We've got an order book forming with police bomb squads, and I'd like us to build them a tracked bomb disposal robot. Figure on 30 a year. They drive it up to a suspect bag by radio, pick the bag up and take it somewhere safer. It must get through an 80 cm doorway, climb ordinary 35° stairs and do at least 0.5 m/s on the flat. It runs on 24 V for 90 minutes, and the battery has to be swappable without tools. Rain and mud are normal. Aim for 140 kg. Crews lift it with their own 25 mm carrying bars, one across each end.

It should pick up 10 kg from the floor 1.2 m out from where the arm turns, in any direction, and hold 3 kg at 2 m. It also has to set things down 1.4 m up. The grip should open to 150 mm and turn without end stops. If power drops or someone hits stop, the load stays where it is. The operator needs a close view of the grip and a second view from at least 1.1 m up that can look down 45°. Squads have their own tools on the ISO 9409-1-50-4-M6 flange, so the wrist must take that.

On money, I want parts and labour under €60,000 each. We're a sheet-metal and machining shop with two fitters. At 30 a year I won't pay for tooling unless there is truly no other way to get a piece. The squads' own technicians will do the repairs, so think about what they have to take off to reach things.

# The design

**What the job asks of the machine**

Three load cases size the robot: 10 kg on a stretched arm, a loaded climb at 35°, and the arm out sideways, where the doorway limits the base. I size the arm for 10 kg at full reach, although the brief asks for that load only at 1.2 m, because someone will try it.

**A narrow base that can grow**

The main tracks run at 220 mm either side of the centre, on axles 600 mm apart. A longer fixed base would steady the arm, but it would turn badly indoors. So each end gets a pair of tracked swing arms, 398 mm long. Lowered in front, they move the support from 175 to 568 mm ahead of the turret's axis. They also lift the robot onto the first stair. The widest point is the idler stubs' ends: 2 × 362 = 724 mm.

Sideways there is no such help. About 136 kg of robot without its arm, 0.26 m inside the main track's edge, gives 35 kg m. I leave out the swing tracks, which touch the floor further out but only below the axles. The stretched arm takes about 22 of that, so the robot tips with roughly 6 kg at full reach. The main board therefore keeps a load chart: 10 kg to 1.4 m, 3.5 kg at 2.3 m, and 10 kg at any reach ahead with the front swing arms down. It holds on level ground only. With 3.5 kg at full reach sideways, 35 − 22 − 3.5 × 2.04 = 6 kg m are left. With the centre of mass an estimated 0.4 m up, a side slope of 5° uses them: 165.5 × 0.4 × sin 5° = 6. So a tilt sensor on the main board, not in the model yet, is to end lifting to the side at 3°, and to stop the tracks there until the arm is turned ahead. Ahead, with the front swing arms up and 3.5 kg at full reach, 136 × 0.3 − 26 × 0.93 − 3.5 × 2.13 = 9 kg m are left, and a slope of 8° uses them: 165.5 × 0.4 × sin 8° = 9. So above 3° the tracks run with the arm out only if the front swing arms are down, and the board keeps them down until the arm is folded. Ahead, with the front swing arms down and 10 kg at full reach, 136 × 0.69 − 26 × 0.54 − 10 × 1.73 = 62 kg m are left, of which a 10° slope takes 172 × 0.4 × sin 10° = 12. At 10° the turret's drive nears its rating, so beyond that the board holds the arm still, and it must be folded before stairs. Both limits are to be tested.

**Traction and swing drives in one hull**

A traction motor is 208 mm deep behind its face. Two end to end need 416 mm, and the hull is 330 mm wide inside. So the right track is driven at the front and the left at the rear.

At 172 kg loaded, a 35° stair needs 172 × 9.81 × sin 35° = 970 N. On the track's 136 mm pitch radius that is 66 N m a side. The motor's 60 N m through 50 to 70 teeth gives about 80. Off load the speed is 300°/s, or 0.71 m/s.

The swing shaft runs through the hollow track axles, so both motions share one set of bearings in the wall. If one arm takes the whole 750 N m at which the clutch slips, the shaft's 25.9 mm neck, bored 14 mm, sees 240 MPa in shear. That calls for quenched and tempered 42CrMo4. The axles around it turn with less load and are 7075 aluminium.

**Lifting with screws instead of geared joints**

A geared shoulder is the obvious alternative. A worm gear motor of 550 N m, as on the swing arms, weighs 8 kg. Two catalogue screw actuators weigh 4.5 kg and give 2 × 6,000 N × 57.5 mm = 690 N m at their shortest lever. They lock themselves, so the load stays up without power, and they need no costly reducer. The price is speed: the shoulder moves at 5°/s off load.

One actuator turns a pivot only so far. Picking up a bag level with the tips of the lowered swing arms, 0.66 m from the turret's axis, with two long links would need a bend of about 144° at the elbow. The longest actuator here gives 110° of travel. Four shorter links share the bend.

With 10 kg at full reach, my estimates of need against rated torque are:

- shoulder 520 of 690 N m
- knee 370 of 1,150
- elbow 210 of 300
- outer link 132 of 150
- wrist pitch 61 of 140

**Links and turret**

Each link is a ladder of two 50 × 25 × 4 mm 6061 tubes with round rungs. The lower link sees at most about 290 N m, or 145 N m a rail. Over a section modulus of 6,200 mm³ that is 23 MPa, against roughly 110 MPa for 6061 beside a weld. The heel's tubes take up to the shoulder's 520 N m, or 42 MPa. The open middle holds the single actuators.

The turret turns on a bolted crossed roller bearing. A moment of 520 N m on its 124 mm roller circle is about 8.4 kN, against 50.9 kN static. Its drive gives 32 × 60/18 = 107 N m, rated at 100. The stretched arm on a 10° side slope needs 520 × sin 10° = 90. The arm's cables pass through the middle with a loop below, so the turret stops at ±160° and needs no slip ring.

**A grip that turns endlessly without wires**

A motor in the gripper would need a slip ring at the roll joint. Instead the grip motor stays in the wrist and turns a 12 × 2 screw through the hollow roll spindle. At a screw efficiency of 0.25, 4.5 N m makes 3.5 kN, or about 350 N at each jaw. With friction of 0.5, 10 kg needs about 100 N. The fine thread holds the grip without power. The spindle's face carries the ISO flange, so a squad takes off our gripper by four screws. The two motors must run together when the wrist rolls, or the jaws would move. So that a failed motor cannot drop the bag, their servo card stops both once their sensors disagree by 5°. By then each jaw has moved about 2 × 5 / 360 × 115 / 25 = 0.13 mm; whether the grip holds through that has to be tested.

**Making thirty a year**

Castings would need patterns for every hull change. The hull is laser-cut and folded 5052, welded, and bored in line afterwards so that welding cannot pull the axles out of line. Sprocket rims are spun over a plain mandrel. Wheels are turned from cast nylon. Arm plates are laser-cut and their pivots reamed after welding. The camera's end caps are printed in nylon powder.

Only the tracks get moulds. They are endless loops with a cord ply, lugs and treads at our own pitch, which cannot be cut or joined from stock with the same strength.

**Power, stop circuit and cables**

A 25.6 V, 38 Ah battery holds 973 Wh, an average of 650 W over 90 minutes. It slides onto a dock from the rear behind a door with four thumb screws. Key switch, stop button and a watchdog lie in series with the contactor's coil. Opening any one removes drive power. Brakes, worms and screws then hold the tracks and arm.

The arm, hull and control harnesses unplug under the deck. Seals, gaskets and cable glands close the hull, and a membrane vent lets it breathe.

**Building it and getting back in**

The hull is welded, bored and coated first. Axles go in from the sides and drive modules from above, then the swing shafts. The main tracks slide on sideways before the outer sprocket rims, so a worn track comes off without pulling an axle, though the swing arms and outer sprockets on that side must come off first. Shelves and wiring follow, then the deck with its turret bearing, the arm from the heel outward, the electronics box and camera post, and last the hatches, doors and battery. A side door reaches the main fuse without lifting the deck.

**Check against the brief**

- 80 cm doorway: met, 724 mm.
- 140 kg: missed, about 162 kg estimated. Six tracks, two swing drives and the large actuators cause it. Taking 22 kg out of the hull would let the robot tip sideways with under 4 kg at full reach, so arm and hull must get lighter together, or the squads must agree to the weight. That is still open. Drawing the 9 kg battery first leaves each of four bearers (162 − 9) / 4 = 38 kg instead of 35: can the squads carry that?
- 35° stairs: drive torque is 66 of 80 N m a side before the tracks' friction, which must be measured; climbing is to be tested. The centre of mass moves back 0.4 × tan 35° = 0.28 m of the 0.3 m to the rear axle, so the rear swing arms must trail about 9° below level, where their tracks lie on the stairs. The swing drives are tight, at an estimated 535 of 550 N m to stand the loaded robot on its arms: weighed parts must confirm that sum, or stronger drives are needed.
- 0.5 m/s: 0.71 off load; to be tested under load.
- 24 V: met, 25.6 V nominal.
- 90 minutes: to be tested.
- Battery without tools: met, four thumb screws.
- 10 kg at 1.2 m and 3 kg at 2 m: joint torques are enough; tipping is to be tested. "In any direction" is missed: the turret stops at ±160°, and sooner when a lowered arm would meet the rear box, so for a bag behind it the robot must turn on its tracks. Reaching all round would mean rehousing the electronics and camera post, and 20° more twist each way in the arm's cables: will turning do for the squads?
- 1.4 m up: met, 1.6 m with the gripper hanging.
- 150 mm opening, endless roll: met, 170 mm.
- Load held without power: met on every arm axis; only the camera's pan has no brake.
- High view: met, the lens is at 1.22 m when looking 45° down.
- Close view: missed when the jaws open fore and aft, as the palm then partly masks the wrist camera. A second one, a quarter turn round the wrist, must cover that, sharing the first one's video line through a switch, for which the arm's plug has its last contact free; it costs some of the outer link's spare torque. Its bracket, the switch and their wiring have still to be worked out.
- ISO flange: met, four M6 on a 50 mm circle, 31.5 mm register.
- 25 mm bars: met by 27 mm eyes, but only with the swing arms at 30° above level or lower. Raised further, their tracks stand in the bars' way.
- Rain and mud: to be tested.
- €60,000: not costed. Catalogue actuators, welded sheet and moulds for the tracks only serve it. Parts and the two fitters' hours for 30 a year must be added up.
- Repairs: a traction motor or swing drive comes out only after the deck, with all it carries, that end's swing shaft and, at the rear, the battery shelf with its posts. How technicians lift the deck must be worked out.
- Radio: data and video radios are in; their range is to be tested, and the operator's console isn't drawn.

Two more weak spots: the outer link has only 12% torque in hand, less with the second wrist camera, and the hull's side plates come down to 38 mm above the ground beside the road wheels. The link's sum must be redone with that camera, and the load chart cut if it falls short; the plates need skids if they catch.

The model below still lacks the second wrist camera and the tilt sensor, which hold up its release. So do the tests of the slope limits and of the grip's motor cut-out.

design.py (build123d, millimetres) builds the pieces and their assembly, and ends with product, the parts list, where each made piece names the folder of its shop programs. Its other words: bodies: what moves as one, the first standing still; joins: how the copies of a body hold; joints: a tree, each at 0 in the pose drawn; loops: pins that close a linkage; couples: gears, screws, belts and cables; rolls: how it runs on the floor; order: each copy with the way it comes from, and how far; show: about six seconds of the product at work; along: threaded on before the wire is fixed; yearly: how many are made in a year; spec: the ratings, loads, sizes and flows of such a product; drives: what moves each axis; tools: tool points with their payload; harnesses: wires and cables with their ends, holds and runs, cut to length. Part 1 of 5:

FILE: design.py
"""Tracked bomb disposal robot with four swing arms, a four-link arm on a turret, a parallel gripper and a camera post."""
import math

from build123d import *


# ---------------------------------------------------------------- standards
PITCH = {3: 0.5, 4: 0.7, 5: 0.8, 6: 1, 8: 1.25, 12: 1.75, 16: 2}
CLEAR = {3: 3.4, 4: 4.5, 5: 5.5, 6: 6.6, 8: 9, 16: 17}
CAP_HEAD = {3: (5.5, 2.5), 4: (7, 3), 5: (8.5, 4), 6: (10, 5), 8: (13, 6)}  # ISO 4762: diameter, key
BUTTON_HEAD = {3: (5.7, 1.65, 2), 4: (7.6, 2.2, 2.5), 5: (9.5, 2.75, 3), 6: (10.5, 3.3, 4), 8: (14, 4.4, 5), 16: (28, 8.8, 10)}  # ISO 7380: diameter, height, key
HEX_HEAD = {8: (13, 5.3)}  # ISO 4017: across flats, height
SHAFT_CLIP = {8: (7.6, 0.8, 1.5), 12: (11.5, 1, 1.8), 15: (14.3, 1, 2.2), 20: (19, 1.2, 2.6), 25: (23.9, 1.2, 3), 40: (37.5, 1.75, 4.4)}  # DIN 471: groove, thickness, width
BORE_CLIP = {32: (33.7, 1.2, 3.2), 42: (44.5, 1.75, 4.1), 62: (65, 2, 5.5)}  # DIN 472: groove, thickness, width
KEY = {3: (3, 1.8, 1.4), 4: (4, 2.5, 1.8), 6: (6, 3.5, 2.8), 8: (7, 4, 3.3)}  # DIN 6885, by width: height, depth in the shaft, depth in the hub
WASHER_T = 1.6  # ISO 7089, M8
GROOVE_PLAY, RUN_PLAY, SEAT_GRIP, LEAD_IN = 0.1, 0.05, 0.01, 0.5
REAMER_STOCK, REAMER_ROOM = 0.3, 0.5  # a reamed hole is drilled so much smaller, and so much deeper if it is blind
DOWEL_FLOAT = 0.5  # each way, in the slot for a dowel that only clocks a piece
EDGE_BREAK = 0.3  # on the cut edges of large plates and of the skirts; it is not drawn
BACKLASH = 0.08  # in modules, on each gear
SPLINE_MODULE, SPLINE_TIP, SPLINE_NECK = 0.8, 0.9, 9  # involute splines: the tip in modules, and the neck where the hob runs out
WELD_PLAY = 0.5  # on each side of a welded fork; DIN 988 shims take up what is left of it
GASKET_T, GASKET_SET, SPACER_HOLE = 1.5, 1, 10.5  # foam, free and squeezed; each cover is screwed down on washers that lie in its gasket

# ---------------------------------------------------------------- running gear
AXLE_X, AXLE_Z = 300, 150
TRACK_Y, TRACK_W, SWING_TRACK_Y, SWING_TRACK_W = 220, 80, 300, 60
CARCASS, GROUSER_H, GROUSER_ROOT, GROUSER_TIP = 8, 10, 18, 10
LUG_H, LUG_ROOT, LUG_TIP, LUG_W = 9, 15, 8, 9  # drive lugs inside the track
CORD_T, CORD_COVER, CORD_PIN_D = 1.2, 2, 2  # the aramid cord ply in the middle of the carcass, and the rubber beside it
TRACK_LUGS, SWING_TRACK_LUGS, SPROCKET_TEETH = 60, 43, 25
SPROCKET_R = AXLE_Z - GROUSER_H - CARCASS
DISC_T, RIM_T, RIM_W, RIM_BORE = 10, 2.5, 25, 206
SPROCKET_BORE, SPROCKET_PCD, RIM_PCD, SPOKES, SPOKE_W = 50, 72, 224, 5, 15
IDLER_R, ROLLER_R, WHEEL_W = 72, 40, 44
ROLLER_XS, ROLLER_Z = (-105, 0, 105), GROUSER_H + CARCASS + ROLLER_R
KEEL_BAR, WHEEL_GRIP = (250, 30, 12), 0.2
TENSIONER_Z, TENSIONER_W, TENSIONER_T, TENSIONER_LIFT = AXLE_Z + SPROCKET_R - ROLLER_R, 30, 10, 50
TENSIONER_SCREWS, TENSIONER_PAD_L = [(0, -52), (0, -84)], 60  # from the return roller
JACK_X, JACK_EAR, JACK_BLOCK, JACK_GAP, JACK_SCREW_L = 30, (-14, 4), (20, 20, 25), 4, 80  # the tensioner's jack screw
SWING_L, SWING_ANGLE, SWING_KEY_ANGLE = 398, 53, 45
SWING_ARM_Y, SWING_ARM_T, SWING_HUB_PCD, SWING_HUB_SCREWS, SWING_FLANGE = 333, 10, 66, 8, (82, 8)
SWING_SHAFT_D, SWING_SHAFT_THREAD, SWING_SPLINES, SHAFT_CAP_T, SHAFT_SCREW_L = 30, 16, 35, 4, 20
SWING_SHAFT_HALF = SWING_ARM_Y + SWING_ARM_T - 0.5
SWING_KEY_L, SWING_KEY_Y, SWING_KEYWAY = 100, 47, (-108, 97)
GUARD_T, GUARD_POSTS = 1.5, [(165, 0), (300, 0)]
SKID_T, SKID_RAIL, SKID_PLAY, SKID_SPACER = 8, 16, 0.5, 16
SKID_ENDS = [(120, 96), (160, 136), (305, 100), (345, 60)]  # the ramps at the rails' ends
GUARD_GAP = 3 * SKID_SPACER + 2 * SKID_T
AXLE_Y0, AXLE_Y1, AXLE_D, HOUSING_Y0, HOUSING_D, HOUSING_PCD = 118, 312, 40, 147, 74, 124
HOUSING_FLANGE, HOUSING_SCREWS, AXLE_BUSH_L, O_RING_CORD, O_RING_GROOVE = (138, 8), 6, 20, 1.8, 2.5
BEARING_YS, AXLE_SEAL_Y, AXLE_GEAR_Y, AXLE_SPLINES, AXLE_BUSH_D = (150, 180), 196, 124, 48, 34
DRIVE_MODULE, DRIVE_TEETH, DRIVE_PINION_TEETH, DRIVE_ANGLE = 2, 70, 50, 144
DRIVE_PLATE_Y, DRIVE_PLATE_T, PILLAR_L, PILLAR_D, PILOT_D, PILOT_L = 108, 8, 49, 20, 12, 3.5
PILLARS = [(64, -57), (10, 95), (-72, -52), (-152, 112)]  # from the axle, outward and up
TRACTION_PCD, TRACTION_SPIGOT, SWING_DRIVE_PCD, SWING_DRIVE_SCREWS, SWING_SPIGOT = 65, 50, 110, 6, 85
AXLE_GEAR_T, AXLE_GEAR_HUB, WINDOW_D, PINION_WINDOW_D = 12, 50, 25, 20

# ---------------------------------------------------------------- hull, deck and box
HULL_X, HULL_Y, HULL_TOP, SIDE_T = 420, 165, 507, 4  # HULL_Y is the inside of the wall
BELLY_X, BELLY_Z, BELLY_T, BELLY_CHAMFER = 415, 72, 3, 42
FLOOR = BELLY_Z + BELLY_T
RIM_FRAME_W, RIM_FRAME_T = 20, 8
DECK_REAR, DECK_Y, DECK_T = -465, 218, 8
DECK_TOP = HULL_TOP + DECK_T
SKIRT_H, SKIRT_T = 35, 2
HATCH_X0, HATCH_T, HATCH_OPENING = 210, 2, (325, 78, 120, 116)  # opening: x, y, length, width
BOX_FRONT, BOX_REAR, BOX_STEP_Z, BOX_TOP, BOX_T = -70, -535, 578, 688, 2
BOX_FRAME_W, BOX_FRAME_T, LID_T = 18, 6, 3
LID_TOP = BOX_TOP + GASKET_SET + LID_T
DECK_SCREWS = [(x, s * 153) for x in (-329, -219, -40, 70, 180, 350) for s in (-1, 1)] + [(-402, 0)]  # none lies under a board
DECK_WINDOWS = [(-372, 92, 40, 100), (-274, 92, 70, 100), (-164, 92, 70, 100)]  # the cards' heat goes down into the hull
EYE_Z, EYE_REACH, EYE_R, EYE_D = 400, 20, 26, 27  # for towing, lashing and a 25 mm carrying bar at each end
SKIRT_SCREWS_X, SKIRT_SCREWS_Y = (-430, -150, 130, 370), (-110, 110)
HATCH_SCREWS = [(250, 14), (406, 14), (406, 202), (226, 202)]
BOX_SCREWS = [(x, y) for x in (DECK_REAR + 20, BOX_FRONT - 30) for y in (-185, 0, 185)]
LID_SCREWS = [((BOX_REAR + BOX_FRONT) / 2 + i * (BOX_FRONT - BOX_REAR - 2 * BOX_T - BOX_FRAME_W) / 4, j * (2 * DECK_Y - BOX_FRAME_W) / 4)
              for i in range(-2, 3) for j in range(-2, 3) if 2 in (abs(i), abs(j))]
DOOR_BORDER, DOOR_T = 18, 2
SERVICE_AT, SERVICE_OPENING = (-70, 412), (200, 90)  # in the left wall between track and skirt, for the main fuse and the deck's plugs
SERVICE_SCREWS = [(i * (SERVICE_OPENING[0] + DOOR_BORDER) / 2, j * (SERVICE_OPENING[1] + DOOR_BORDER) / 2) for i in (-1, 0, 1) for j in (-1, 1)]
WALL_PARTS, DRAIN_XY = {"Charge socket": (70, 420), "Breather": (120, 460)}, (150, 0)  # in the left wall; in the floor
BATTERY, BATTERY_X, BATTERY_Y, BATTERY_PLAY, RUNNER = (250, 140, 190), -286, -70, 1, (15, 4)  # it slides in from the rear
DOCK, DOCK_PINS, DOCK_POLE = (24, 70, 50), [(-22, 25), (12, 25)], 20
DOCK_X = BATTERY_X + (BATTERY[0] + DOCK[0]) / 2
BAR, BAR_SCREW_X, BAR_Y = (120, 20, 10), 45, 100  # floor bars
TRAY_T, TRAY_SIDE, TRAY_POST_L, HOOP_W, HOOP_LAP, HOOP_XS = 2, 80, 190, 25, 15, (-370, -240)
TRAY_Z = FLOOR + BAR[2] + TRAY_POST_L
BATTERY_OPENING, RIVET_NUT_D = (BATTERY[1] + 8, BATTERY[2] + 4), 7
BATTERY_SCREWS = [(i * (BATTERY_OPENING[0] + DOOR_BORDER) / 2, j * 70) for i in (-1, 1) for j in (-1, 1)]
PAD, PAD_DROP = (120, 80, 7), 45  # on the door, squeezed to 5
SHELF_L, SHELF_Y, SHELF_T, SHELF_POST_L = 220, 110, 3, 70
SHELF_TOP = FLOOR + BAR[2] + SHELF_POST_L + SHELF_T

# ---------------------------------------------------------------- turret
TURRET_X, TURRET_TOP, TURRET_T = 125, 580, 12
TURRET_REGISTER, TURRET_PCD, TURRET_FLANGE_D, TURRET_FLANGE_T, TURRET_BODY_D = 180, 200, 220, 12, 180
RING_DOWEL, RING_DOWEL_X = 6, -TURRET_PCD / 2  # clocks the ring to the drive
SLEW_BORE, SLEW_D, SLEW_H, SLEW_INNER_PCD, SLEW_OUTER_PCD, SLEW_SHIM = 80, 165, 22, 97, 148, 3
SLEW_PITCH, SLEW_ROLLER = 124, 8.8
SLEW_Z = TURRET_TOP - TURRET_T - SLEW_SHIM - SLEW_H
TURRET_MODULE, TURRET_TEETH, TURRET_PINION_TEETH, TURRET_GEAR_T, TURRET_SLEEVE_L = 2, 60, 18, 16, 40
TURRET_CENTRES = TURRET_MODULE * (TURRET_TEETH + TURRET_PINION_TEETH) / 2
TURRET_MOTOR_PCD, TURRET_SPIGOT, TURRET_BUSH = 45, 32, (12, 14, 12, 20, 1)

# ---------------------------------------------------------------- arm; on a link, x runs from its pivot to the next and y to its back
SHOULDER = (112, 610)
LINK_L = {"heel": 470, "lower": 645, "middle": 385, "outer": 425}
LINK_ANGLE = {"heel": 101, "lower": 81, "middle": 51.5, "outer": 12.5}
RAIL_Y = {"heel": 66, "lower": 58, "middle": 50, "outer": 32}  # to the middle of a rail
RUNGS = {"heel": (200, 340), "lower": (152, 520), "middle": (185, 280), "outer": (66, 290)}
RAIL_H, RAIL_W, RAIL_WALL, RAIL_END = 50, 25, 4, 45  # RAIL_END: from the pivot to the tube
RAIL_CORNER, VENT_D, RUNG_D, RUNG_WALL = 2, 3.5, 35, 3
EAR_T, EAR_REACH, SPIGOT_L, EAR_GAP = 15, 38, 12, 3
PIVOT_D, BUSH_D, BUSH_FLANGE, THRUST_T, PIN_END = 20, 23, 1.5, 1, 3.5
CHEEK_Y, CHEEK_SCREW_ANGLE = RAIL_Y["heel"] - RAIL_W / 2 + EAR_T + EAR_GAP, 30
TWIN_Y, TWIN_EYE_W, LUG_Y, LUG_T, LUG_R = 92, 24, 56, 12, 20  # the paired actuators and their lugs
TURRET_LUG, HEEL_BACK_LUG, HEEL_FRONT_LUG, LOWER_LUG = (10, 668), (448, 73), (150, -63), (318, -36)
CLEVIS_L, CLEVIS_T, CLEVIS_GAP, CLEVIS_R, CLEVIS_PIN_D, EYE_W = 50, 8, 19, 13, 12, 18
OUTER_CLEVIS_T, RUNG_RECESS = RAIL_Y["outer"] - (RAIL_W + CLEVIS_GAP) / 2, 4  # these plates lie against the rails; their rung is welded in its holes
ELBOW_CLEVIS_L = 78
CLEVISES = {"elbow": ("lower", 0, ELBOW_CLEVIS_L, -97), "outer": ("outer", 1, CLEVIS_L, -90), "wrist": ("outer", 0, CLEVIS_L, 122)}  # link, rung, length, direction
MIDDLE_EYES = [(-25, -64), (25, -62)]  # from the middle link's first rung
HEEL_PLATE_T, HEEL_PLATE_X, HEEL_WINDOW, HEEL_WINDOW_XS = 5, (76, 172), (32, 56), (103, 145)
CROSS_SHAFT_BORE = 12
# Actuators, from the rear pin: to the rod's eye when closed, to the tube's mouth, to the rod's tail when closed, and to the gearbox
TWIN = dict(closed=381, stroke=235, mouth=347, tail=62, tube=38, rod=25)
SHOULDER_UNIT = dict(TWIN, closed=347, stroke=195, mouth=323)
ELBOW_UNIT = dict(closed=398, stroke=270, mouth=378, tail=46, neck=22, tube=32, rod=20, motor=42, offset=40, can=68, side=90, lead="elbow")
SMALL_UNIT = dict(closed=292, stroke=180, mouth=262, tail=46, neck=17, tube=26, rod=14, motor=38, offset=35, can=70, side=180, lead="slim")
WRIST_UNIT = dict(SMALL_UNIT, neck=26, side=288, lead="wrist")

# ---------------------------------------------------------------- wrist and gripper; z from the top of the wrist case, on the roll axis
CRANK_PIN, ROLL_OFFSET, BOSS_D = (44, 85), (88, -27), 36  # from the wrist pivot
BOSS_HALF = RAIL_Y["outer"] + RAIL_W / 2 - EAR_T - EAR_GAP
WRIST_CAP_T, WRIST_TUBE, WRIST_FLANGE_T, MOTOR_PLATE_T, GEAR_CASE_H = 6, (80, 40, 97, 2), 6, 5, 39
ROLL_MODULE, ROLL_TEETH, ROLL_PINION_TEETH = 1, 48, 24
ROLL_CENTRES = ROLL_MODULE * (ROLL_TEETH + ROLL_PINION_TEETH) / 2
WRIST_MID, WRIST_PLAN = -ROLL_CENTRES / 2, (94, 72, 20)
WRIST_SCREWS = [(WRIST_MID + x, y) for x in (-22, 22) for y in (-30.5, 30.5)]
MOTOR_FACE_Z = -WRIST_CAP_T - WRIST_TUBE[2] - WRIST_FLANGE_T
GEAR_CASE_Z = MOTOR_FACE_Z - MOTOR_PLATE_T - GEAR_CASE_H
GEAR_POCKET, CASE_LIP, LIP_BORE, SCREW_PASSAGE = 19, 3, 38, 12.5
TWO_ROW_D, TWO_ROW_W = 42, 13  # bearing 3905, in the wrist and the pan head
PALM_Z, PALM, PALM_WEB, PALM_SLOT = GEAR_CASE_Z - 14, (146, 46, 46), 9, 24.6
FLANGE_D, FLANGE_PCD, FLANGE_REGISTER, REGISTER_DEPTH, FLANGE_DOWEL = 63, 50, 31.5, 6, 6  # ISO 9409-1-50-4-M6
PALM_SPIGOT, THRUST_SEAT = 4, (26.2, 2)
SMALL_BUSH, CASE_DOWEL, CASE_DOWELS = (8, 10, 5.5, 15, 1), 3, [(WRIST_MID, y) for y in (-30.5, 30.5)]
SMALL_MOTOR_D, SMALL_MOTOR_L, SMALL_MOTOR_PCD, SMALL_SPIGOT, TANG = 32, 88, 26, 16, 5
TANG_SLOT_W = TANG + 0.1
FINGER_PIVOT, GUIDE_OFFSET = (42, -31), (22, 12)  # from the middle of the palm's top; from the finger's pins
FINGER_L, FINGER_ARM, FINGER_ANGLE, FINGER_MID, FINGER_T, FINGER_Y, GRIP_PIN_D = 115, 25, 18, 15, 4, 8, 8
GRIP_SCREW_D, GRIP_LEAD, GRIP_NUT, NUT_SLOT_X = 12, 2, (50, 15, 20), 16
CARRIER_T, CARRIER_FACE, JAW_SCREWS = 15, -4, (-42, -78)
JAW_T, JAW_TOP, JAW_BEND, JAW_LIP, JAW_LIP_ANGLE, JAW_W, JAW_NECK = 3, -22, -118, 40, 20, 176, 80
JAW_PAD = (32, 170, 5)
STRAP_T, STRAP_W, STRAP_Z, STRAP_SCREW_Z = 2, 24, -68, -30
WRIST_CAMERA, WRIST_CAMERA_X, WRIST_LENS_X = (50, 50, 128), 70, 8

# ---------------------------------------------------------------- camera post; z from the lid
POST_XY, FOOT, FOOT_SQUARE = (-470, -105), (90, 8), 70
POST_D, POST_L, CONE_L, CAN_D, CAN_L, POST_WALL = 42, 235, 25, 76, 205, 3
CAN_TOP = FOOT[1] + POST_L + CONE_L + CAN_L
DOUBLER, DOUBLER_T = [(-43, -93), (105, -93), (105, 0), (45, 95), (-43, 95)], 6  # from the post
HEAD_SPIGOT, HEAD_FLANGE, HEAD_PCD, HEAD_SCREW_Z = 23, 8, 54, 13
PAN_SHAFT_Z, PAN_SHAFT_L, PAN_PCD = CAN_TOP - 15, 63, 38
YOKE_Y, YOKE_X, YOKE_T, YOKE_TIE, TILT_AXIS, TILT_ANGLE = 62, (-58, 44), 3, (37, 12.5), (-40, 72), 17
CRADLE_Y, CRADLE_TOP, CRADLE_X, TILT_HUB_L, TILT_HUB_PCD = 45, 24, (-18, 100), 12.8, 21
CAMERA_TUBE, CAMERA_X0, CAMERA_CAP, CAMERA_CORNER = (220, 100, 70, 2), -72, 10, 10
CAMERA_SCREWS = [(x, y) for x in (32, 88) for y in (-28, 28)]
MODULE_SCREWS, SLED_T = [(60, 0), (110, 0)], 6
HOOD_T, HOOD_L, WRIST_HOOD_T = 2, 272, 1.5
TILT_MOTOR_HOLES = [(x, y) for x in (-35, 13) for y in (-15, 15)]

# ---------------------------------------------------------------- electrics
CARD, CARD_XS, CARD_Y = (92, 170), (-384, -274, -164), 122
CHANNEL_X, CHANNEL_YS, CARD_INLET, CARD_BUS_XYS = 26, (-56, -28, 0, 28, 56), (-25, -73), [(25, 78), (-25, 78)]
MAIN_BOARD, MAIN_BOARD_XY = (100, 80), (-161, -142)
MAIN_SOCKETS = {  # plug, the place of its first pin, and its nets
    "Hull": ("Micro-Fit 2x4", 24, 34, ["BAT", "COIL+", "CANH", "GND", "GND", "COIL-", "CANL", "DRIVE"]),
    "Cards": ("JST XH 3", -34, 33, ["CANH", "CANL", "GND"]),
    "Lid": ("JST XH 7", 18, -32, ["+24V", "COIL+", "BAT", "+24V", "RESET", "+12V", "LAMP-"]),
    "Radio": ("JST XH 4", -36, -32, ["+12V", "GND", "TX", "RX"]),
    "Video": ("JST XH 4", -20, -32, ["+12V", "GND", "ZOOM+", "ZOOM-"]),
}
BOARD_T, BOARD_INSET, STANDOFF_L = 1.6, 5, 12
UNITS = {  # size, place, and the way from the middle to a fixing screw
    "Traction controller": ((100, 140, 36), (-52, 0), (0, 76)),
    "Contactor": ((44, 48, 50), (60, 52), (0, 30)),
    "Main fuse": ((30, 66, 18), (60, -42), (0, 39)),
    "Fuse block": ((96, 56, 28), (-270, -55), (54, 0)),
    "Data radio": ((56, 48, 22), (-290, -182), (34, 0)),
    "Video transmitter": ((56, 70, 22), (-385, -92), (0, 41)),
}
TERMINALS = {  # on each unit's top face: kind, x, y
    "Traction controller": {"plus": ("stud", 36, 56), "plus out": ("stud", -38, 56), "minus": ("stud", -5, -56), "minus out": ("stud", -38, 32), "bus": ("JST XH 3", 30, -50), "charge": ("blade", 30, 32),
                            "right power": ("XT60", 2, 56), "right signal": ("Micro-Fit 2x3", 2, 38), "left power": ("XT60", -36, -56), "left signal": ("Micro-Fit 2x3", -36, -38)},
    "Contactor": {"in": ("stud", 0, -14), "out": ("stud", 0, 14), "coil": ("blades", -14, 0)},
    "Main fuse": {"in": ("stud", 0, -22), "out": ("stud", 0, 22), "logic": ("blade", -8, 0), "charge": ("blade", 8, 0)},
    "Fuse block": {"plus": ("stud", 12, 16), "minus": ("stud", -12, 16), "card 1": ("blades", -36, -14), "card 2": ("blades", -12, -14), "card 3": ("blades", 12, -14), "logic": ("blades", 38, -14)},
    "Data radio": {"data": ("JST XH 4", 14, 0), "aerial": ("SMA", -16, 0)},
    "Video transmitter": {"post": ("JST XH 6", -14, -22), "wrist": ("JST XH 4", 14, 22), "supply": ("JST XH 4", 14, -22), "aerial": ("SMA", -14, 22)},
}
SOCKETS = {"XT60": (15.5, 8.2, 8), "Micro-Fit 2x3": (9.9, 6.9, 6), "JST XH 3": (9.8, 5.7, 5), "JST XH 4": (12.3, 5.7, 5), "JST XH 6": (17.3, 5.7, 5)}  # the plugs' sizes
STUD_SEAT, BLADE_PITCH, SMA_H = 4, 9, 9
LEADS = {  # the sockets or leads of each motor, actuator and camera: kind, place and way out
    "twin": [("M12 power 5", (45, 0, -32), (0, 0, -1))], "elbow": [("M12 power 5", (32, 27, 0), (0, 1, 0))], "slim": [("M12 power 5", (32, 0, -27), (0, 0, -1))],
    "wrist": [("M12 power 5", (14, 14, -36), (-1, 0, 0))],
    "traction": [("lead", (0, 41, -199), (0, 1, 0)), ("mould", (0, 41, -183), (0, 1, 0))], "swing": [("M12 power 5", (75, 259, -50), (0, 1, 0))],
    "turret": [("M12 power 5", (0, -34, -158), (0, -1, 0)), ("M8 3", (0, -35, -132), (0, -1, 0))],
    "small": [("M8 6", (8, 0, -SMALL_MOTOR_L - 28), (0, 0, -1))], "tilt": [("M8 6", (-89, 0, -16.5), (-1, 0, 0))],
    "module": [("lead", (85, 32, 34), (1, 0, 0))], "bullet": [("M8 4", (0, 0, 13), (0, 0, 1))],
}
LEADS["roll"] = LEADS["small"]
GROMMETS = {"Hull": (22, 14.5, DECK_T), "Foot": (14, 6, FOOT[1]), "Wrist": (13, 7.5, WRIST_CAP_T)}  # hole, bore, panel
GLANDS = {  # thread, its length, body, its length, the bundle's diameter and its cables
    "Turret": (40, 18, 46, 20, 24.5, 10), "Lid": (20, 10, 25, 18, 11.5, 2),
}
DECK_SOCKETS = {"Arm socket": (-137, 6), "Hull socket": (-200, 20), "Control socket": (-135, -62)}
POWER_GROMMET_XY = (-270, 16)
TURRET_GLAND_X, STOP_XY, KEY_XY, LAMP_XY, GLAND_XY = 16, (-345, 160), (-265, 165), (-262, 0), (-418, -168)
AERIAL_XYS = [(-490, 160), (-490, 40)]
CLIP_D, CLIP_OFFSET, CLIP_POST_L, CRANK_CLIP = 12.7, 14, 30, (48, 42)


# ================================================================ geometry helpers
def polar(r, angle, about=(0, 0)):
    return (about[0] + r * math.cos(math.radians(angle)), about[1] + r * math.sin(math.radians(angle)))


def circle_of(pcd, count, start=0, about=(0, 0)):
    return [polar(pcd / 2, start + 360 * k / count, about) for k in range(count)]


def heading(a, b):
    return math.degrees(math.atan2(b[1] - a[1], b[0] - a[0]))


def top(z):
    return Plane.XY.offset(z)


def facing(origin, normal):
    """A plane on a face. Its x is the piece's x, or the piece's y on a face that looks along x."""
    return Plane(origin, (0, 1, 0) if abs(normal[0]) > 0.9 else Vector(1, 0, 0) - Vector(normal) * normal[0], normal)


def radial(r, angle, z):
    return Plane((*polar(r, angle), z), (0, 0, 1), (*polar(1, angle), 0))


def rounded(corners, r=0):
    """A polygon through (x, y) or (x, y, corner radius)."""
    points = [c[:2] for c in corners]
    if sum(a[0] * b[1] - b[0] * a[1] for a, b in zip(points, points[1:] + points[:1])) < 0:
        points.reverse()
    with BuildSketch() as shape:
        Polygon(*points, align=None)
        for x, y, *own in corners:
            if radius := (own[0] if own else r):
                fillet(shape.vertices().sort_by_distance((x, y, 0))[0], radius)
    return shape.sketch


def wrapped(*circles):
    """The outline of a band drawn tight round circles (x, y, r), which are listed anticlockwise."""
    runs = []
    for a, b in zip(circles, circles[1:] + circles[:1]):
        normal = heading(a, b) - math.degrees(math.acos((a[2] - b[2]) / math.dist(a[:2], b[:2])))
        runs.append((polar(a[2], normal, a), polar(b[2], normal, b), normal, b))
    with BuildSketch() as shape:
        with BuildLine():
            for (start, end, normal, b), after in zip(runs, runs[1:] + runs[:1]):
                Line(start, end)
                ThreePointArc(end, polar(b[2], normal + (after[2] - normal) % 360 / 2, b), after[0])
        make_face()
    return shape.sketch


def half_section(outside, inside=None, z0=0, edge=LEAD_IN):
    """The half section of a turned piece, from steps (diameter, z where it ends) or tapers (diameter, z, end diameter).
    Corners are chamfered, except those of circlip grooves."""
    def corners(steps, sign):
        z, out, ends = z0, [], [z0] + [s[1] for s in steps]
        narrow = [0 < k < len(steps) - 1 and ends[k + 1] - ends[k] < 2.5 for k in range(len(steps))]
        for k, (d, to, *taper) in enumerate(steps):
            for near, at, way, r in ((k - 1, z, 1, d / 2), (k + 1, to, -1, (taper or [d])[0] / 2)):
                beside = steps[near] if 0 <= near < len(steps) else None
                drop = sign * (r - beside[2 if way > 0 and len(beside) > 2 else 0] / 2) if beside else 9
                broken = r and drop > 1.5 * edge and not taper and not (beside and narrow[near])
                out += [(r - sign * edge, at), (r, at + way * edge)][::way] if broken else [(r, at)]
            z = to
        return list(dict.fromkeys(out))

    with BuildSketch(Plane.XZ) as section:
        Polygon(*corners(outside, 1), *corners(inside or [(0, outside[-1][1])], -1)[::-1], align=None)
    return section.sketch


def bent_section(line, t):
    """The section of a folded sheet in the XZ plane. The metal lies left of the line; the inside radius is one thickness."""
    ways = [heading(a, b) for a, b in zip(line, line[1:])]
    turns = [0] + [(b - a + 180) % 360 - 180 for a, b in zip(ways, ways[1:])] + [0]
    near = [(*p, 0 if not turn else 2 * t if turn > 0 else t) for p, turn in zip(line, turns)]
    far = [(*polar(t / math.cos(math.radians(turn / 2)), way + turn / 2 + 90, p), 0 if not turn else t if turn > 0 else 2 * t)
           for p, turn, way in zip(line, turns, ways[:1] + ways)]
    return Plane.XZ * rounded(near + far[::-1])


def gear_outline(module, teeth, above=1, below=1.25, thin=BACKLASH):
    """Involute teeth of 20 degrees, one of them on +x. Tip, root and thinning are in modules."""
    r, pressure = module * teeth / 2, math.radians(20)
    base, root, tip = r * math.cos(pressure), r - below * module, r + above * module

    def half(at):
        roll = math.acos(min(base / at, 1))
        return math.degrees((math.pi / 2 - thin) * module / (2 * r) + math.tan(pressure) - pressure - math.tan(roll) + roll)

    low = max(base, root)
    with BuildSketch() as gear:
        with BuildLine():
            for k in range(teeth):
                mid, pitch = 360 * k / teeth, 360 / teeth
                for s in (-1, 1):
                    ThreePointArc(*[polar(at, mid + s * half(at)) for at in (low, (low + tip) / 2, tip)])
                    if low > root:
                        Line(polar(root, mid + s * half(low)), polar(low, mid + s * half(low)))
                Line(polar(tip, mid - half(tip)), polar(tip, mid + half(tip)))
                Line(polar(root, mid + half(low)), polar(root, mid + pitch - half(low)))
        make_face()
    return gear.sketch


# ================================================================ features, cut into or added to the part being built
UP, DOWN = (Align.CENTER, Align.CENTER, Align.MIN), (Align.CENTER, Align.CENTER, Align.MAX)
CENTRE, UNDERSIDE = [(0, 0)], facing((0, 0, 0), (0, 0, -1))


def drilled(plane, points, d, depth):
    with Locations(plane), Locations(*points):
        Cylinder(d / 2, depth, align=DOWN, mode=Mode.SUBTRACT)


def countersunk(plane, points, d, depth, mouth):
    drilled(plane, points, d, depth)
    with Locations(plane), Locations(*points):
        Cone(d / 2, mouth / 2, (mouth - d) / 2, align=DOWN, mode=Mode.SUBTRACT)


def reamed(plane, points, d, depth):
    countersunk(plane, points, d, depth, d + 2 * LEAD_IN)


def blind(plane, points, d, depth, core, deep):
    drilled(plane, points, d, depth)
    drilled(plane, points, core, deep)
    with Locations(plane.offset(-deep)), Locations(*points):
        Cone(0, core / 2, 0.3 * core, align=DOWN, mode=Mode.SUBTRACT)


def tapped(plane, points, m, depth):
    """A blind thread, with three pitches of core hole and the drill's point under it."""
    blind(plane, points, m, depth, m - PITCH[m], depth + 3 * PITCH[m])


def blind_seat(plane, points, d, depth):
    blind(plane, points, d, depth, d - REAMER_STOCK, depth + REAMER_ROOM)
    reamed(plane, points, d, depth)


def dowel_slot(at, d, toward):
    """As wide as its dowel, and long toward the dowel or register that locates the piece."""
    with BuildSketch() as slot:
        with Locations(at):
            SlotOverall(d + 2 * DOWEL_FLOAT, d, rotation=heading(at, toward))
    return slot.sketch


def boss(plane, points, d, height):
    with Locations(plane), Locations(*points):
        Cylinder(d / 2, height, align=UP)


def hub_keyway(bore, width, length):
    """Along z, on the +x side of the bore."""
    Box(bore / 2 + KEY[width][2], width, length, align=(Align.MIN, Align.CENTER, Align.MIN), mode=Mode.SUBTRACT)


def shaft_keyway(d, width, z0, z1):
    """Along z, on the +x side of the shaft."""
    with BuildSketch(Plane.YZ.offset(d / 2 - KEY[width][1])) as slot:
        with Locations((0, (z0 + z1) / 2)):
            SlotOverall(z1 - z0, width, rotation=90)
    extrude(slot.sketch, amount=width, mode=Mode.SUBTRACT)


def spline_sizes(teeth):
    """Diameters of the shaft's tips, the hub's bore and the neck."""
    return tuple(round(SPLINE_MODULE * (teeth + 2 * step), 2) for step in (SPLINE_TIP, -1, -1.3))


def shaft_spline(teeth, z0, z1):
    with BuildSketch(top(z0)) as gaps:
        Circle(SPLINE_MODULE * teeth)
        add(gear_outline(SPLINE_MODULE, teeth), mode=Mode.SUBTRACT)
    extrude(gaps.sketch, amount=z1 - z0, mode=Mode.SUBTRACT)


def spline_hole(teeth):
    return gear_outline(SPLINE_MODULE, teeth, below=1.1, thin=-BACKLASH / 2)


# ================================================================ hull, deck and box
BELLY_LINE = [(-BELLY_X, HULL_TOP), (-BELLY_X, BELLY_Z + BELLY_CHAMFER), (BELLY_CHAMFER - BELLY_X, BELLY_Z),
              (BELLY_X - BELLY_CHAMFER, BELLY_Z), (BELLY_X, BELLY_Z + BELLY_CHAMFER), (BELLY_X, HULL_TOP)]
SKIRT_LINE = [(DECK_REAR, -DECK_Y - SKIRT_T), (HULL_X + SKIRT_T, -DECK_Y - SKIRT_T), (HULL_X + SKIRT_T, -0.5)]
BOX_FRONT_LINE = [(BOX_FRONT - 40, DECK_TOP), (BOX_FRONT, DECK_TOP), (BOX_FRONT, BOX_TOP)]
BOX_REAR_LINE = [(BOX_REAR, BOX_TOP), (BOX_REAR, BOX_STEP_Z), (DECK_REAR, BOX_STEP_Z), (DECK_REAR, DECK_TOP), (DECK_REAR + 30, DECK_TOP)]
AXLES = [(-AXLE_X, AXLE_Z), (AXLE_X, AXLE_Z)]
TURRET_BOLTS = circle_of(TURRET_PCD, 8, -67.5)  # the first four go into the pillars of the turret drive
SHELF_UNITS, DECK_UNITS = list(UNITS)[:3], list(UNITS)[3:]


def unit_screws(name):
    _, (x, y), (u, v) = UNITS[name]
    return [(x - u, y - v), (x + u, y + v)]


def board_holes(size, at=(0, 0)):
    return [(at[0] + i * (size[0] / 2 - BOARD_INSET), at[1] + j * (size[1] / 2 - BOARD_INSET)) for i in (-1, 1) for j in ((-1, 0, 1) if size == CARD else (-1, 1))]


BOARD_POSTS = [p for x in CARD_XS for p in board_holes(CARD, (x, CARD_Y))] + board_holes(MAIN_BOARD, MAIN_BOARD_XY)


def make_hull_side(door):
    """Seen from outside; the driven axle is at +x."""
    low, keel = BELLY_Z - 6, ROLLER_Z - 20
    half = [(ROLLER_XS[-1] + 25, keel, 15), (ROLLER_XS[-1] + 55, low, 15), (HULL_X - BELLY_CHAMFER - 2, low, 10), (HULL_X, low + BELLY_CHAMFER + 2, 10), (HULL_X, HULL_TOP, 0)]
    with BuildPart() as side:
        extrude(rounded(half + [(-x, z, r) for x, z, r in half[::-1]]), SIDE_T)
        for s in (-1, 1):
            extrude(Pos(0, EYE_Z) * Rot(0, 0, 90 * s) * lug_outline((0, HULL_X + EYE_REACH), EYE_R, -50, 50, BELLY_X), SIDE_T, dir=(0, 0, 1))
            drilled(top(SIDE_T), [(s * (HULL_X + EYE_REACH), EYE_Z)], EYE_D, SIDE_T)
        reamed(top(SIDE_T), AXLES, HOUSING_D, SIDE_T)
        drilled(top(SIDE_T), [p for axle in AXLES for p in circle_of(HOUSING_PCD, HOUSING_SCREWS, 0, axle)], CLEAR[6], SIDE_T)
        drilled(top(SIDE_T), [(AXLE_X + x, AXLE_Z + z) for x, z in PILLARS], PILOT_D, SIDE_T)
        drilled(top(SIDE_T), [(x, ROLLER_Z) for x in ROLLER_XS], 12.5, SIDE_T)
        if door:
            drilled(top(SIDE_T), [(-x, z) for x, z in WALL_PARTS.values()], 12.5, SIDE_T)
            with BuildSketch():
                with Locations((-SERVICE_AT[0], SERVICE_AT[1])):
                    RectangleRounded(*SERVICE_OPENING, 10)
            extrude(amount=SIDE_T, mode=Mode.SUBTRACT)
            drilled(top(SIDE_T), [(x - SERVICE_AT[0], z + SERVICE_AT[1]) for x, z in SERVICE_SCREWS], 4, SIDE_T)
    return side.part


def make_hull_side_right():
    return make_hull_side(False)


def make_hull_side_left():
    return make_hull_side(True)


BATTERY_DOOR = Plane((-BELLY_X, BATTERY_Y, TRAY_Z + TRAY_T + BATTERY[2] / 2), (0, -1, 0), (-1, 0, 0))


def make_belly():
    with BuildPart() as belly:
        extrude(bent_section(BELLY_LINE, BELLY_T), HULL_Y, both=True)
        with BuildSketch(BATTERY_DOOR):
            RectangleRounded(*BATTERY_OPENING, 4)
        extrude(amount=-BELLY_T, mode=Mode.SUBTRACT)
        drilled(BATTERY_DOOR, BATTERY_SCREWS, RIVET_NUT_D, BELLY_T)
        drilled(top(FLOOR), [DRAIN_XY], 6, BELLY_T)
    return belly.part


def make_hull_rim():
    length = 2 * (BELLY_X - BELLY_T)
    with BuildPart() as rim:
        with BuildSketch():
            Rectangle(length, 2 * HULL_Y)
            RectangleRounded(length - 2 * RIM_FRAME_W, 2 * (HULL_Y - RIM_FRAME_W), 10, mode=Mode.SUBTRACT)
        extrude(amount=RIM_FRAME_T)
        drilled(top(RIM_FRAME_T), DECK_SCREWS, 6, RIM_FRAME_T)
    return rim.part


def make_floor_bar():
    with BuildPart() as bar:  # carries a shelf or its posts
        Box(*BAR, align=UP)
        drilled(top(BAR[2]), [(-BAR_SCREW_X, 0), (BAR_SCREW_X, 0)], 6, BAR[2])
    return bar.part


def make_keel_bar():
    with BuildPart() as bar:  # spreads the road wheels' moment along the wall; y = 0 lies under the belly
        Box(*KEEL_BAR, align=(Align.CENTER, Align.MAX, Align.MIN))
        drilled(top(KEEL_BAR[2]), [(x, ROLLER_Z - BELLY_Z) for x in ROLLER_XS], 12.5, KEEL_BAR[2])
    return bar.part


def door_outline(opening, screws, hole):
    with BuildSketch() as outline:
        RectangleRounded(opening[0] + 2 * DOOR_BORDER, opening[1] + 2 * DOOR_BORDER, DOOR_BORDER / 2)
        with Locations(*screws):
            Circle(hole / 2, mode=Mode.SUBTRACT)
    return outline.sketch


def make_battery_door():
    with BuildPart() as door:
        extrude(door_outline(BATTERY_OPENING, BATTERY_SCREWS, CLEAR[5]), BELLY_T)
    return door.part


def make_service_door():
    with BuildPart() as door:
        extrude(door_outline(SERVICE_OPENING, SERVICE_SCREWS, CLEAR[4]), DOOR_T)
    return door.part


def make_gasket(opening, screws):
    with BuildPart() as gasket:
        with BuildSketch():
            add(door_outline(opening, screws, SPACER_HOLE))
            RectangleRounded(*opening, 4, mode=Mode.SUBTRACT)
        extrude(amount=GASKET_T)
    return gasket.part


def make_door_gasket():
    return make_gasket(BATTERY_OPENING, BATTERY_SCREWS)


def make_service_gasket():
    return make_gasket(SERVICE_OPENING, SERVICE_SCREWS)


SHELF_SCREWS = [(i * BAR_SCREW_X, j * BAR_Y) for i in (-1, 1) for j in (-1, 1)]


def make_power_shelf():
    with BuildPart() as shelf:  # carries the traction controller, contactor and main fuse
        with BuildSketch():
            RectangleRounded(SHELF_L, 2 * SHELF_Y, 40)
        extrude(amount=SHELF_T)
        drilled(top(SHELF_T), SHELF_SCREWS, CLEAR[6], SHELF_T)
        drilled(top(SHELF_T), [p for name in SHELF_UNITS for p in unit_screws(name)], 4, SHELF_T)
    return shelf.part


# The battery's shelf and hoops have x across the hull and y along it.
TRAY_HALF, HOOP_TOP = BATTERY[1] / 2 + BATTERY_PLAY + TRAY_T, TRAY_T + BATTERY[2] + BATTERY_PLAY
TRAY_LINE = [(-TRAY_HALF, TRAY_SIDE), (-TRAY_HALF, 0), (TRAY_HALF, 0), (TRAY_HALF, TRAY_SIDE)]
HOOP_LINE = [(-TRAY_HALF, TRAY_SIDE - HOOP_LAP), (-TRAY_HALF, HOOP_TOP), (TRAY_HALF, HOOP_TOP), (TRAY_HALF, TRAY_SIDE - HOOP_LAP)]
LEDGE_X = BELLY_T - BELLY_X + BAR[1] / 2
TRAY_SCREWS = [(s * BAR_SCREW_X, y) for y in (LEDGE_X, DOCK_X) for s in (-1, 1)]


def make_battery_shelf():
    rear, front = BATTERY_X - BATTERY[0] / 2, DOCK_X + DOCK[0] / 2
    with BuildPart() as shelf:  # a channel that leads the battery onto its dock
        extrude(bent_section(TRAY_LINE, TRAY_T), HULL_X, both=True)
        extrude(Plane.YZ * rounded([(rear, -1), (front, -1), (front, 20), (HOOP_XS[1] + HOOP_W, TRAY_SIDE + 1), (rear, TRAY_SIDE + 1)]), TRAY_HALF + 1, both=True, mode=Mode.INTERSECT)
        drilled(top(TRAY_T), TRAY_SCREWS, CLEAR[6], TRAY_T)
    return shelf.part


def make_battery_hoop():
    with BuildPart() as hoop:  # holds the battery down
        extrude(bent_section(HOOP_LINE, TRAY_T), HOOP_W / 2, both=True)
    return hoop.part


def make_battery_pad():
    with BuildPart() as pad:  # presses the battery home
        with BuildSketch():
            RectangleRounded(*PAD[:2], 3)
        extrude(amount=PAD[2])
    return pad.part


def make_deck():
    x, y, length, width = HATCH_OPENING
    face, bolts = top(DECK_T), [(TURRET_X + u, v) for u, v in TURRET_BOLTS]
    with BuildPart() as deck:
        with BuildSketch():
            add(rounded([(DECK_REAR, -DECK_Y), (HULL_X, -DECK_Y, 3), (HULL_X, DECK_Y, 3), (DECK_REAR, DECK_Y)]))
            with Locations((x, y), (x, -y)):
                RectangleRounded(length, width, 10, mode=Mode.SUBTRACT)
            for u, v, *size in DECK_WINDOWS:
                with Locations((u, v)):
                    RectangleRounded(*size, 10, mode=Mode.SUBTRACT)
        extrude(amount=DECK_T)
        reamed(face, [(TURRET_X, 0)], TURRET_REGISTER, DECK_T)
        drilled(face, bolts[:4], PILOT_D, DECK_T)
        drilled(face, bolts[4:], CLEAR[8], DECK_T)
        drilled(face, [(TURRET_X + RING_DOWEL_X, 0)], RING_DOWEL, DECK_T)
        countersunk(face, DECK_SCREWS, CLEAR[6], DECK_T, 13.5)
        drilled(face, BOX_SCREWS + [(u, s * v) for u, v in HATCH_SCREWS for s in (-1, 1)], 5, DECK_T)
        drilled(face, [p for name in DECK_UNITS for p in unit_screws(name)], 4, DECK_T)
        drilled(face, BOARD_POSTS, 3, DECK_T)
        drilled(face, [POWER_GROMMET_XY], GROMMETS["Hull"][0], DECK_T)
        for name, at in DECK_SOCKETS.items():
            drilled(face, [at], PANEL_PARTS[name][2][0] + 0.5, DECK_T)
        for s in (-1, 1):
            tapped(facing((0, s * DECK_Y, DECK_T / 2), (0, s, 0)), [(at, 0) for at in SKIRT_SCREWS_X], 4, 10)
        tapped(facing((HULL_X, 0, DECK_T / 2), (1, 0, 0)), [(at, 0) for at in SKIRT_SCREWS_Y], 4, 10)
    return deck.part


def make_skirt(side=1):
    """One half of the deck's turned-down edge; y runs down from the deck's top on the right half and up on the left one."""
    with BuildPart() as skirt:
        extrude(bent_section(SKIRT_LINE, SKIRT_T), SKIRT_H, dir=(0, side, 0))
        drilled(top(-DECK_Y), [(x, side * DECK_T / 2) for x in SKIRT_SCREWS_X], CLEAR[4], SKIRT_T)
        drilled(facing((HULL_X + SKIRT_T, side * DECK_T / 2, SKIRT_SCREWS_Y[0]), (1, 0, 0)), CENTRE, CLEAR[4], SKIRT_T)
    return skirt.part


def make_skirt_right():
    return make_skirt(1)


def make_skirt_left():
    return make_skirt(-1)


def hatch_outline(hole):
    with BuildSketch() as outline:
        add(rounded([(HATCH_X0, 2), (HULL_X, 2), (HULL_X, DECK_Y), (HATCH_X0, DECK_Y)], 4))
        with Locations((TURRET_X, 0)):
            Circle(TURRET_FLANGE_D / 2 + 3, mode=Mode.SUBTRACT)
        with Locations(*HATCH_SCREWS):
            Circle(hole / 2, mode=Mode.SUBTRACT)
    return outline.sketch


def make_hatch():
    with BuildPart() as hatch:
        extrude(hatch_outline(CLEAR[5]), HATCH_T)
    return hatch.part


def make_hatch_gasket():
    with BuildPart() as gasket:
        with BuildSketch():
            add(hatch_outline(SPACER_HOLE))
            with Locations(HATCH_OPENING[:2]):
                RectangleRounded(*HATCH_OPENING[2:], 10, mode=Mode.SUBTRACT)
        extrude(amount=GASKET_T)
    return gasket.part


def make_box_side():
    with BuildPart() as side:
        extrude(rounded([(BOX_FRONT, DECK_TOP, 2 * BOX_T), (BOX_FRONT, BOX_TOP), (BOX_REAR, BOX_TOP), (BOX_REAR, BOX_STEP_Z, 2 * BOX_T),
                         (DECK_REAR, BOX_STEP_Z, BOX_T), (DECK_REAR, DECK_TOP, 2 * BOX_T)]), BOX_T)
    return side.part


def make_box_wall(line, screws):
    with BuildPart() as wall:
        extrude(bent_section(line, BOX_T), DECK_Y, both=True)
        drilled(top(DECK_TOP + BOX_T), screws, CLEAR[5], BOX_T)
    return wall.part


def make_box_front():
    return make_box_wall(BOX_FRONT_LINE, BOX_SCREWS[3:])


def make_box_rear():
    return make_box_wall(BOX_REAR_LINE, BOX_SCREWS[:3])


def box_plan(inset, open_middle):
    length, width, border = BOX_FRONT - BOX_REAR, 2 * (DECK_Y + BOX_T), BOX_T + BOX_FRAME_W
    with BuildSketch() as plan:
        with Locations(((BOX_FRONT + BOX_REAR) / 2, 0)):
            Rectangle(length - 2 * inset, width - 2 * inset)
            if open_middle:
                RectangleRounded(length - 2 * border, width - 2 * border, 8, mode=Mode.SUBTRACT)
    return plan.sketch


def make_box_frame():
    with BuildPart() as frame:
        extrude(box_plan(BOX_T, True), BOX_FRAME_T)
        drilled(top(BOX_FRAME_T), LID_SCREWS, 5, BOX_FRAME_T)
    return frame.part


def make_lid_gasket():
    with BuildPart() as gasket:
        extrude(box_plan(0, True), GASKET_T)
        drilled(top(GASKET_T), LID_SCREWS, SPACER_HOLE, GASKET_T)
    return gasket.part


FOOT_BOLTS = [(i * FOOT_SQUARE / 2, j * FOOT_SQUARE / 2) for i in (-1, 1) for j in (-1, 1)]


def make_box_lid():
    face = top(LID_T)
    with BuildPart() as lid:
        extrude(box_plan(0, False), LID_T)
        fillet(lid.edges().filter_by(Axis.Z), 2)
        drilled(face, LID_SCREWS, CLEAR[5], LID_T)
        drilled(face, [(POST_XY[0] + x, POST_XY[1] + y) for x, y in FOOT_BOLTS] + AERIAL_XYS, CLEAR[6], LID_T)
        drilled(face, [POST_XY], 30, LID_T)
        drilled(face, [STOP_XY, KEY_XY], 22.3, LID_T)  # IEC 60947-5-1 panel holes
        drilled(face, [GLAND_XY], GLANDS["Lid"][0] + 0.5, LID_T)
        drilled(face, [LAMP_XY], 12.5, LID_T)
    return lid.part


def make_lid_doubler():
    with BuildPart() as doubler:  # carries a push on the camera to the corner of the box
        extrude(rounded(DOUBLER, 8), DOUBLER_T)
        drilled(top(DOUBLER_T), FOOT_BOLTS, CLEAR[6], DOUBLER_T)
        drilled(top(DOUBLER_T), [(0, 0), (GLAND_XY[0] - POST_XY[0], GLAND_XY[1] - POST_XY[1])], 36, DOUBLER_T)
    return doubler.part


# ================================================================ running gear
SPROCKET_HALF, BEARING_GAP = DISC_T / 2, BEARING_YS[1] - BEARING_YS[0] - 12
TRACTION_AT = polar(DRIVE_MODULE * (DRIVE_TEETH + DRIVE_PINION_TEETH) / 2, DRIVE_ANGLE)


def make_axle_housing():
    wall, seat, end = HULL_Y + SIDE_T - HOUSING_Y0, BEARING_YS[1] + 12 - HOUSING_Y0, AXLE_SEAL_Y + 8.5 - HOUSING_Y0
    groove, clip, _ = BORE_CLIP[62]
    with BuildPart() as housing:
        revolve(half_section([(HOUSING_D - RUN_PLAY, wall), (HOUSING_FLANGE[0], wall + HOUSING_FLANGE[1]), (HOUSING_D - 2, end)],
                             [(57, BEARING_YS[0] - HOUSING_Y0), (62, seat), (groove, seat + clip + GROOVE_PLAY), (62, end)]), Axis.Z)
        drilled(top(wall + HOUSING_FLANGE[1]), circle_of(HOUSING_PCD, HOUSING_SCREWS), 6, HOUSING_FLANGE[1])
    return housing.part


def make_sleeve(outside, bore, length):
    with BuildPart() as sleeve:
        revolve(half_section([(outside, length)], [(bore, length)], edge=0.3), Axis.Z)
    return sleeve.part


def make_bearing_sleeve():
    return make_sleeve(61.8, 56, BEARING_GAP)


def make_inner_sleeve():
    # Faced to one length with the bearing sleeve: it backs the outboard inner ring while the axle is pressed in
    return make_sleeve(BEARINGS["6908"][1], AXLE_D + 0.2, BEARING_GAP)


def make_axle_collar():
    return make_sleeve(48, AXLE_D + 0.2, BEARING_YS[0] - AXLE_GEAR_Y)  # in the gear's place on the two idle axles


AXLE_FLANGE_YS = (TRACK_Y + SPROCKET_HALF, SWING_TRACK_Y - SPROCKET_HALF)
AXLE_SPLINE_SPAN = (AXLE_Y0, BEARING_YS[0] - SPLINE_NECK)

def axle_blank():
    (groove, clip, _), (tip, _, neck) = SHAFT_CLIP[AXLE_D], spline_sizes(AXLE_SPLINES)
    (inner, outer), spigot = AXLE_FLANGE_YS, SPROCKET_BORE - 0.2
    outside = [(tip, AXLE_GEAR_Y - clip - GROOVE_PLAY), (groove, AXLE_GEAR_Y), (tip, AXLE_SPLINE_SPAN[1]), (neck, BEARING_YS[0]), (AXLE_D + SEAT_GRIP, BEARING_YS[1] + 12),
               (45, TRACK_Y - SPROCKET_HALF), (spigot, inner), (88, inner + 12), (44, outer - 12), (88, outer), (spigot, AXLE_Y1)]
    with BuildPart() as blank:
        revolve(half_section(outside, [(SWING_SHAFT_D + 1, AXLE_Y1 - AXLE_BUSH_L - O_RING_GROOVE), (SWING_SHAFT_D + 1.6 * O_RING_CORD, AXLE_Y1 - AXLE_BUSH_L), (AXLE_BUSH_D, AXLE_Y1)], AXLE_Y0), Axis.Z)
    return blank.part


def make_axle():
    with BuildPart() as axle:  # z is the distance from the middle of the hull
        add(axle_blank())
        shaft_spline(AXLE_SPLINES, *AXLE_SPLINE_SPAN)
        for face in (AXLE_FLANGE_YS[0] + 12, AXLE_FLANGE_YS[1]):
            drilled(top(face), circle_of(SPROCKET_PCD, SPOKES), 6, 12)
    return axle.part


def make_sprocket_disc():
    root = SPROCKET_R - LUG_H - 1
    gap = rounded([(root, -LUG_TIP / 2 - 1, 2), (SPROCKET_R + 1, -LUG_ROOT / 2 - 2), (SPROCKET_R + 1, LUG_ROOT / 2 + 2), (root, LUG_TIP / 2 + 1, 2)])
    with BuildSketch() as windows:
        Circle(root - 8)
        Circle(SPROCKET_PCD / 2 + 8, mode=Mode.SUBTRACT)
        with PolarLocations(root / 2, SPOKES):
            Rectangle(root, SPOKE_W, mode=Mode.SUBTRACT)
        fillet(windows.vertices(), 10)
    with BuildPart() as disc:  # its tips stand level with the rims and carry the track
        with BuildSketch():
            Circle(SPROCKET_R)
            with PolarLocations(0, SPROCKET_TEETH):
                add(gap, mode=Mode.SUBTRACT)
            add(windows.sketch, mode=Mode.SUBTRACT)
        extrude(amount=DISC_T)
        sprocket_holes(DISC_T)
        drilled(top(DISC_T), circle_of(RIM_PCD, SPOKES), 5, DISC_T)
    return disc.part


def sprocket_holes(t):
    drilled(top(t), CENTRE, SPROCKET_BORE, t)
    drilled(top(t), circle_of(SPROCKET_PCD, SPOKES), CLEAR[6], t)


def spun_rim():
    revolve(bent_section([(0, 0), (SPROCKET_R, 0), (SPROCKET_R, RIM_W)], RIM_T), Axis.Z)
    drilled(top(RIM_T), circle_of(RIM_PCD, SPOKES), 5.1, RIM_T)


def make_sprocket_rim():
    with BuildPart() as rim:  # passes over the axle's flanges, so that a track slides on from the side
        spun_rim()
        drilled(top(RIM_T), CENTRE, RIM_BORE, RIM_T)
    return rim.part


def make_sprocket_dish():
    with BuildPart() as dish:  # the outermost rim of each axle
        spun_rim()
        sprocket_holes(RIM_T)
    return dish.part


def track_stations(length, far_r, count, lag):
    """Evenly spaced places on the cord line of a track, each with x pointing outward. The first lies lag degrees past the sprocket's far side."""
    r1, r2 = SPROCKET_R + CARCASS / 2, far_r + CARCASS / 2
    leave = math.degrees(math.acos((r1 - r2) / length))
    run, wrap1, wrap2 = length * math.sin(math.radians(leave)), r1 * math.radians(360 - 2 * leave), r2 * math.radians(2 * leave)
    total, stations = wrap1 + wrap2 + 2 * run, []
    for k in range(count):
        s = (wrap1 / 2 + r1 * math.radians(lag) + k * total / count) % total
        if s < wrap1:
            angle = leave + math.degrees(s / r1)
            at = polar(r1, angle)
        elif s < wrap1 + run:
            angle, at = -leave, polar(s - wrap1, 90 - leave, polar(r1, -leave))
        elif s < total - run:
            angle = math.degrees((s - wrap1 - run) / r2) - leave
            at = polar(r2, angle, (length, 0))
        else:
            angle, at = leave, polar(total - s, leave - 90, polar(r1, leave))
        stations.append(Location(at, angle))
    return stations


def make_track_cord(length, far_r, width):
    near, far = (CARCASS - CORD_T) / 2, (CARCASS + CORD_T) / 2
    with BuildPart() as ply:
        with BuildSketch():
            add(wrapped((0, 0, SPROCKET_R + far), (length, 0, far_r + far)))
            add(wrapped((0, 0, SPROCKET_R + near), (length, 0, far_r + near)), mode=Mode.SUBTRACT)
        extrude(amount=width / 2 - CORD_COVER, both=True)
    return ply.part


def make_track(length, far_r, width, count, lag=0):
    stations, h = track_stations(length, far_r, count, lag), CARCASS / 2
    grouser = rounded([(h - 1.5, -GROUSER_ROOT / 2), (h + GROUSER_H, -GROUSER_TIP / 2), (h + GROUSER_H, GROUSER_TIP / 2), (h - 1.5, GROUSER_ROOT / 2)])
    lug = rounded([(1 - h, -LUG_ROOT / 2), (1 - h, LUG_ROOT / 2), (-h - LUG_H, LUG_TIP / 2), (-h - LUG_H, -LUG_TIP / 2)])
    with BuildPart() as track:  # cured round its cord ply, which holds its length and pitch
        with BuildSketch():
            add(wrapped((0, 0, SPROCKET_R + CARCASS), (length, 0, far_r + CARCASS)))
            add(wrapped((0, 0, SPROCKET_R), (length, 0, far_r)), mode=Mode.SUBTRACT)
            with Locations(*stations):
                add(grouser)
        extrude(amount=width / 2, both=True)
        with BuildSketch():
            with Locations(*stations):
                add(lug)
        extrude(amount=LUG_W / 2, both=True)
        for z in (width / 2, CORD_COVER - width / 2):  # left by the pins that hold the ply in the mould
            drilled(top(z), stations[::4], CORD_PIN_D, CORD_COVER)
        add(make_track_cord(length, far_r, width), mode=Mode.SUBTRACT)
    return track.part


MAIN_LOOP, SWING_LOOP = (2 * AXLE_X, SPROCKET_R, TRACK_W), (SWING_L, IDLER_R, SWING_TRACK_W)


def make_main_track():
    return make_track(*MAIN_LOOP, TRACK_LUGS)


def make_swing_track():
    return make_track(*SWING_LOOP, SWING_TRACK_LUGS, -((180 + SWING_ANGLE) % (360 / SPROCKET_TEETH)))


def make_axle_gear():
    length = BEARING_YS[0] - AXLE_GEAR_Y
    with BuildPart() as gear:
        extrude(gear_outline(DRIVE_MODULE, DRIVE_TEETH), AXLE_GEAR_T)
        boss(top(0), CENTRE, AXLE_GEAR_HUB, length)
        reamed(top(length), CENTRE, spline_sizes(AXLE_SPLINES)[1], length)
        extrude(spline_hole(AXLE_SPLINES), length, mode=Mode.SUBTRACT)
        drilled(top(AXLE_GEAR_T), circle_of(95, 10, 18), WINDOW_D, AXLE_GEAR_T)
    return gear.part


def make_pinion(module, teeth, face, hub_d, length, bore, key, screw):
    """Teeth from z = 0, then a hub with a set screw on +x, over the key or flat."""
    with BuildPart() as pinion:
        extrude(gear_outline(module, teeth), face)
        boss(top(0), CENTRE, hub_d, length)
        reamed(top(length), CENTRE, bore, length)
        reamed(UNDERSIDE, CENTRE, bore, length)
        if key:
            hub_keyway(bore, key, length)
        drilled(facing((hub_d / 2, 0, (face + length) / 2), (1, 0, 0)), CENTRE, screw, hub_d / 2)
    return pinion.part


TRACTION_PINION = dict(module=DRIVE_MODULE, teeth=DRIVE_PINION_TEETH, face=14, hub_d=38, length=28, bore=19, key=6, screw=5)
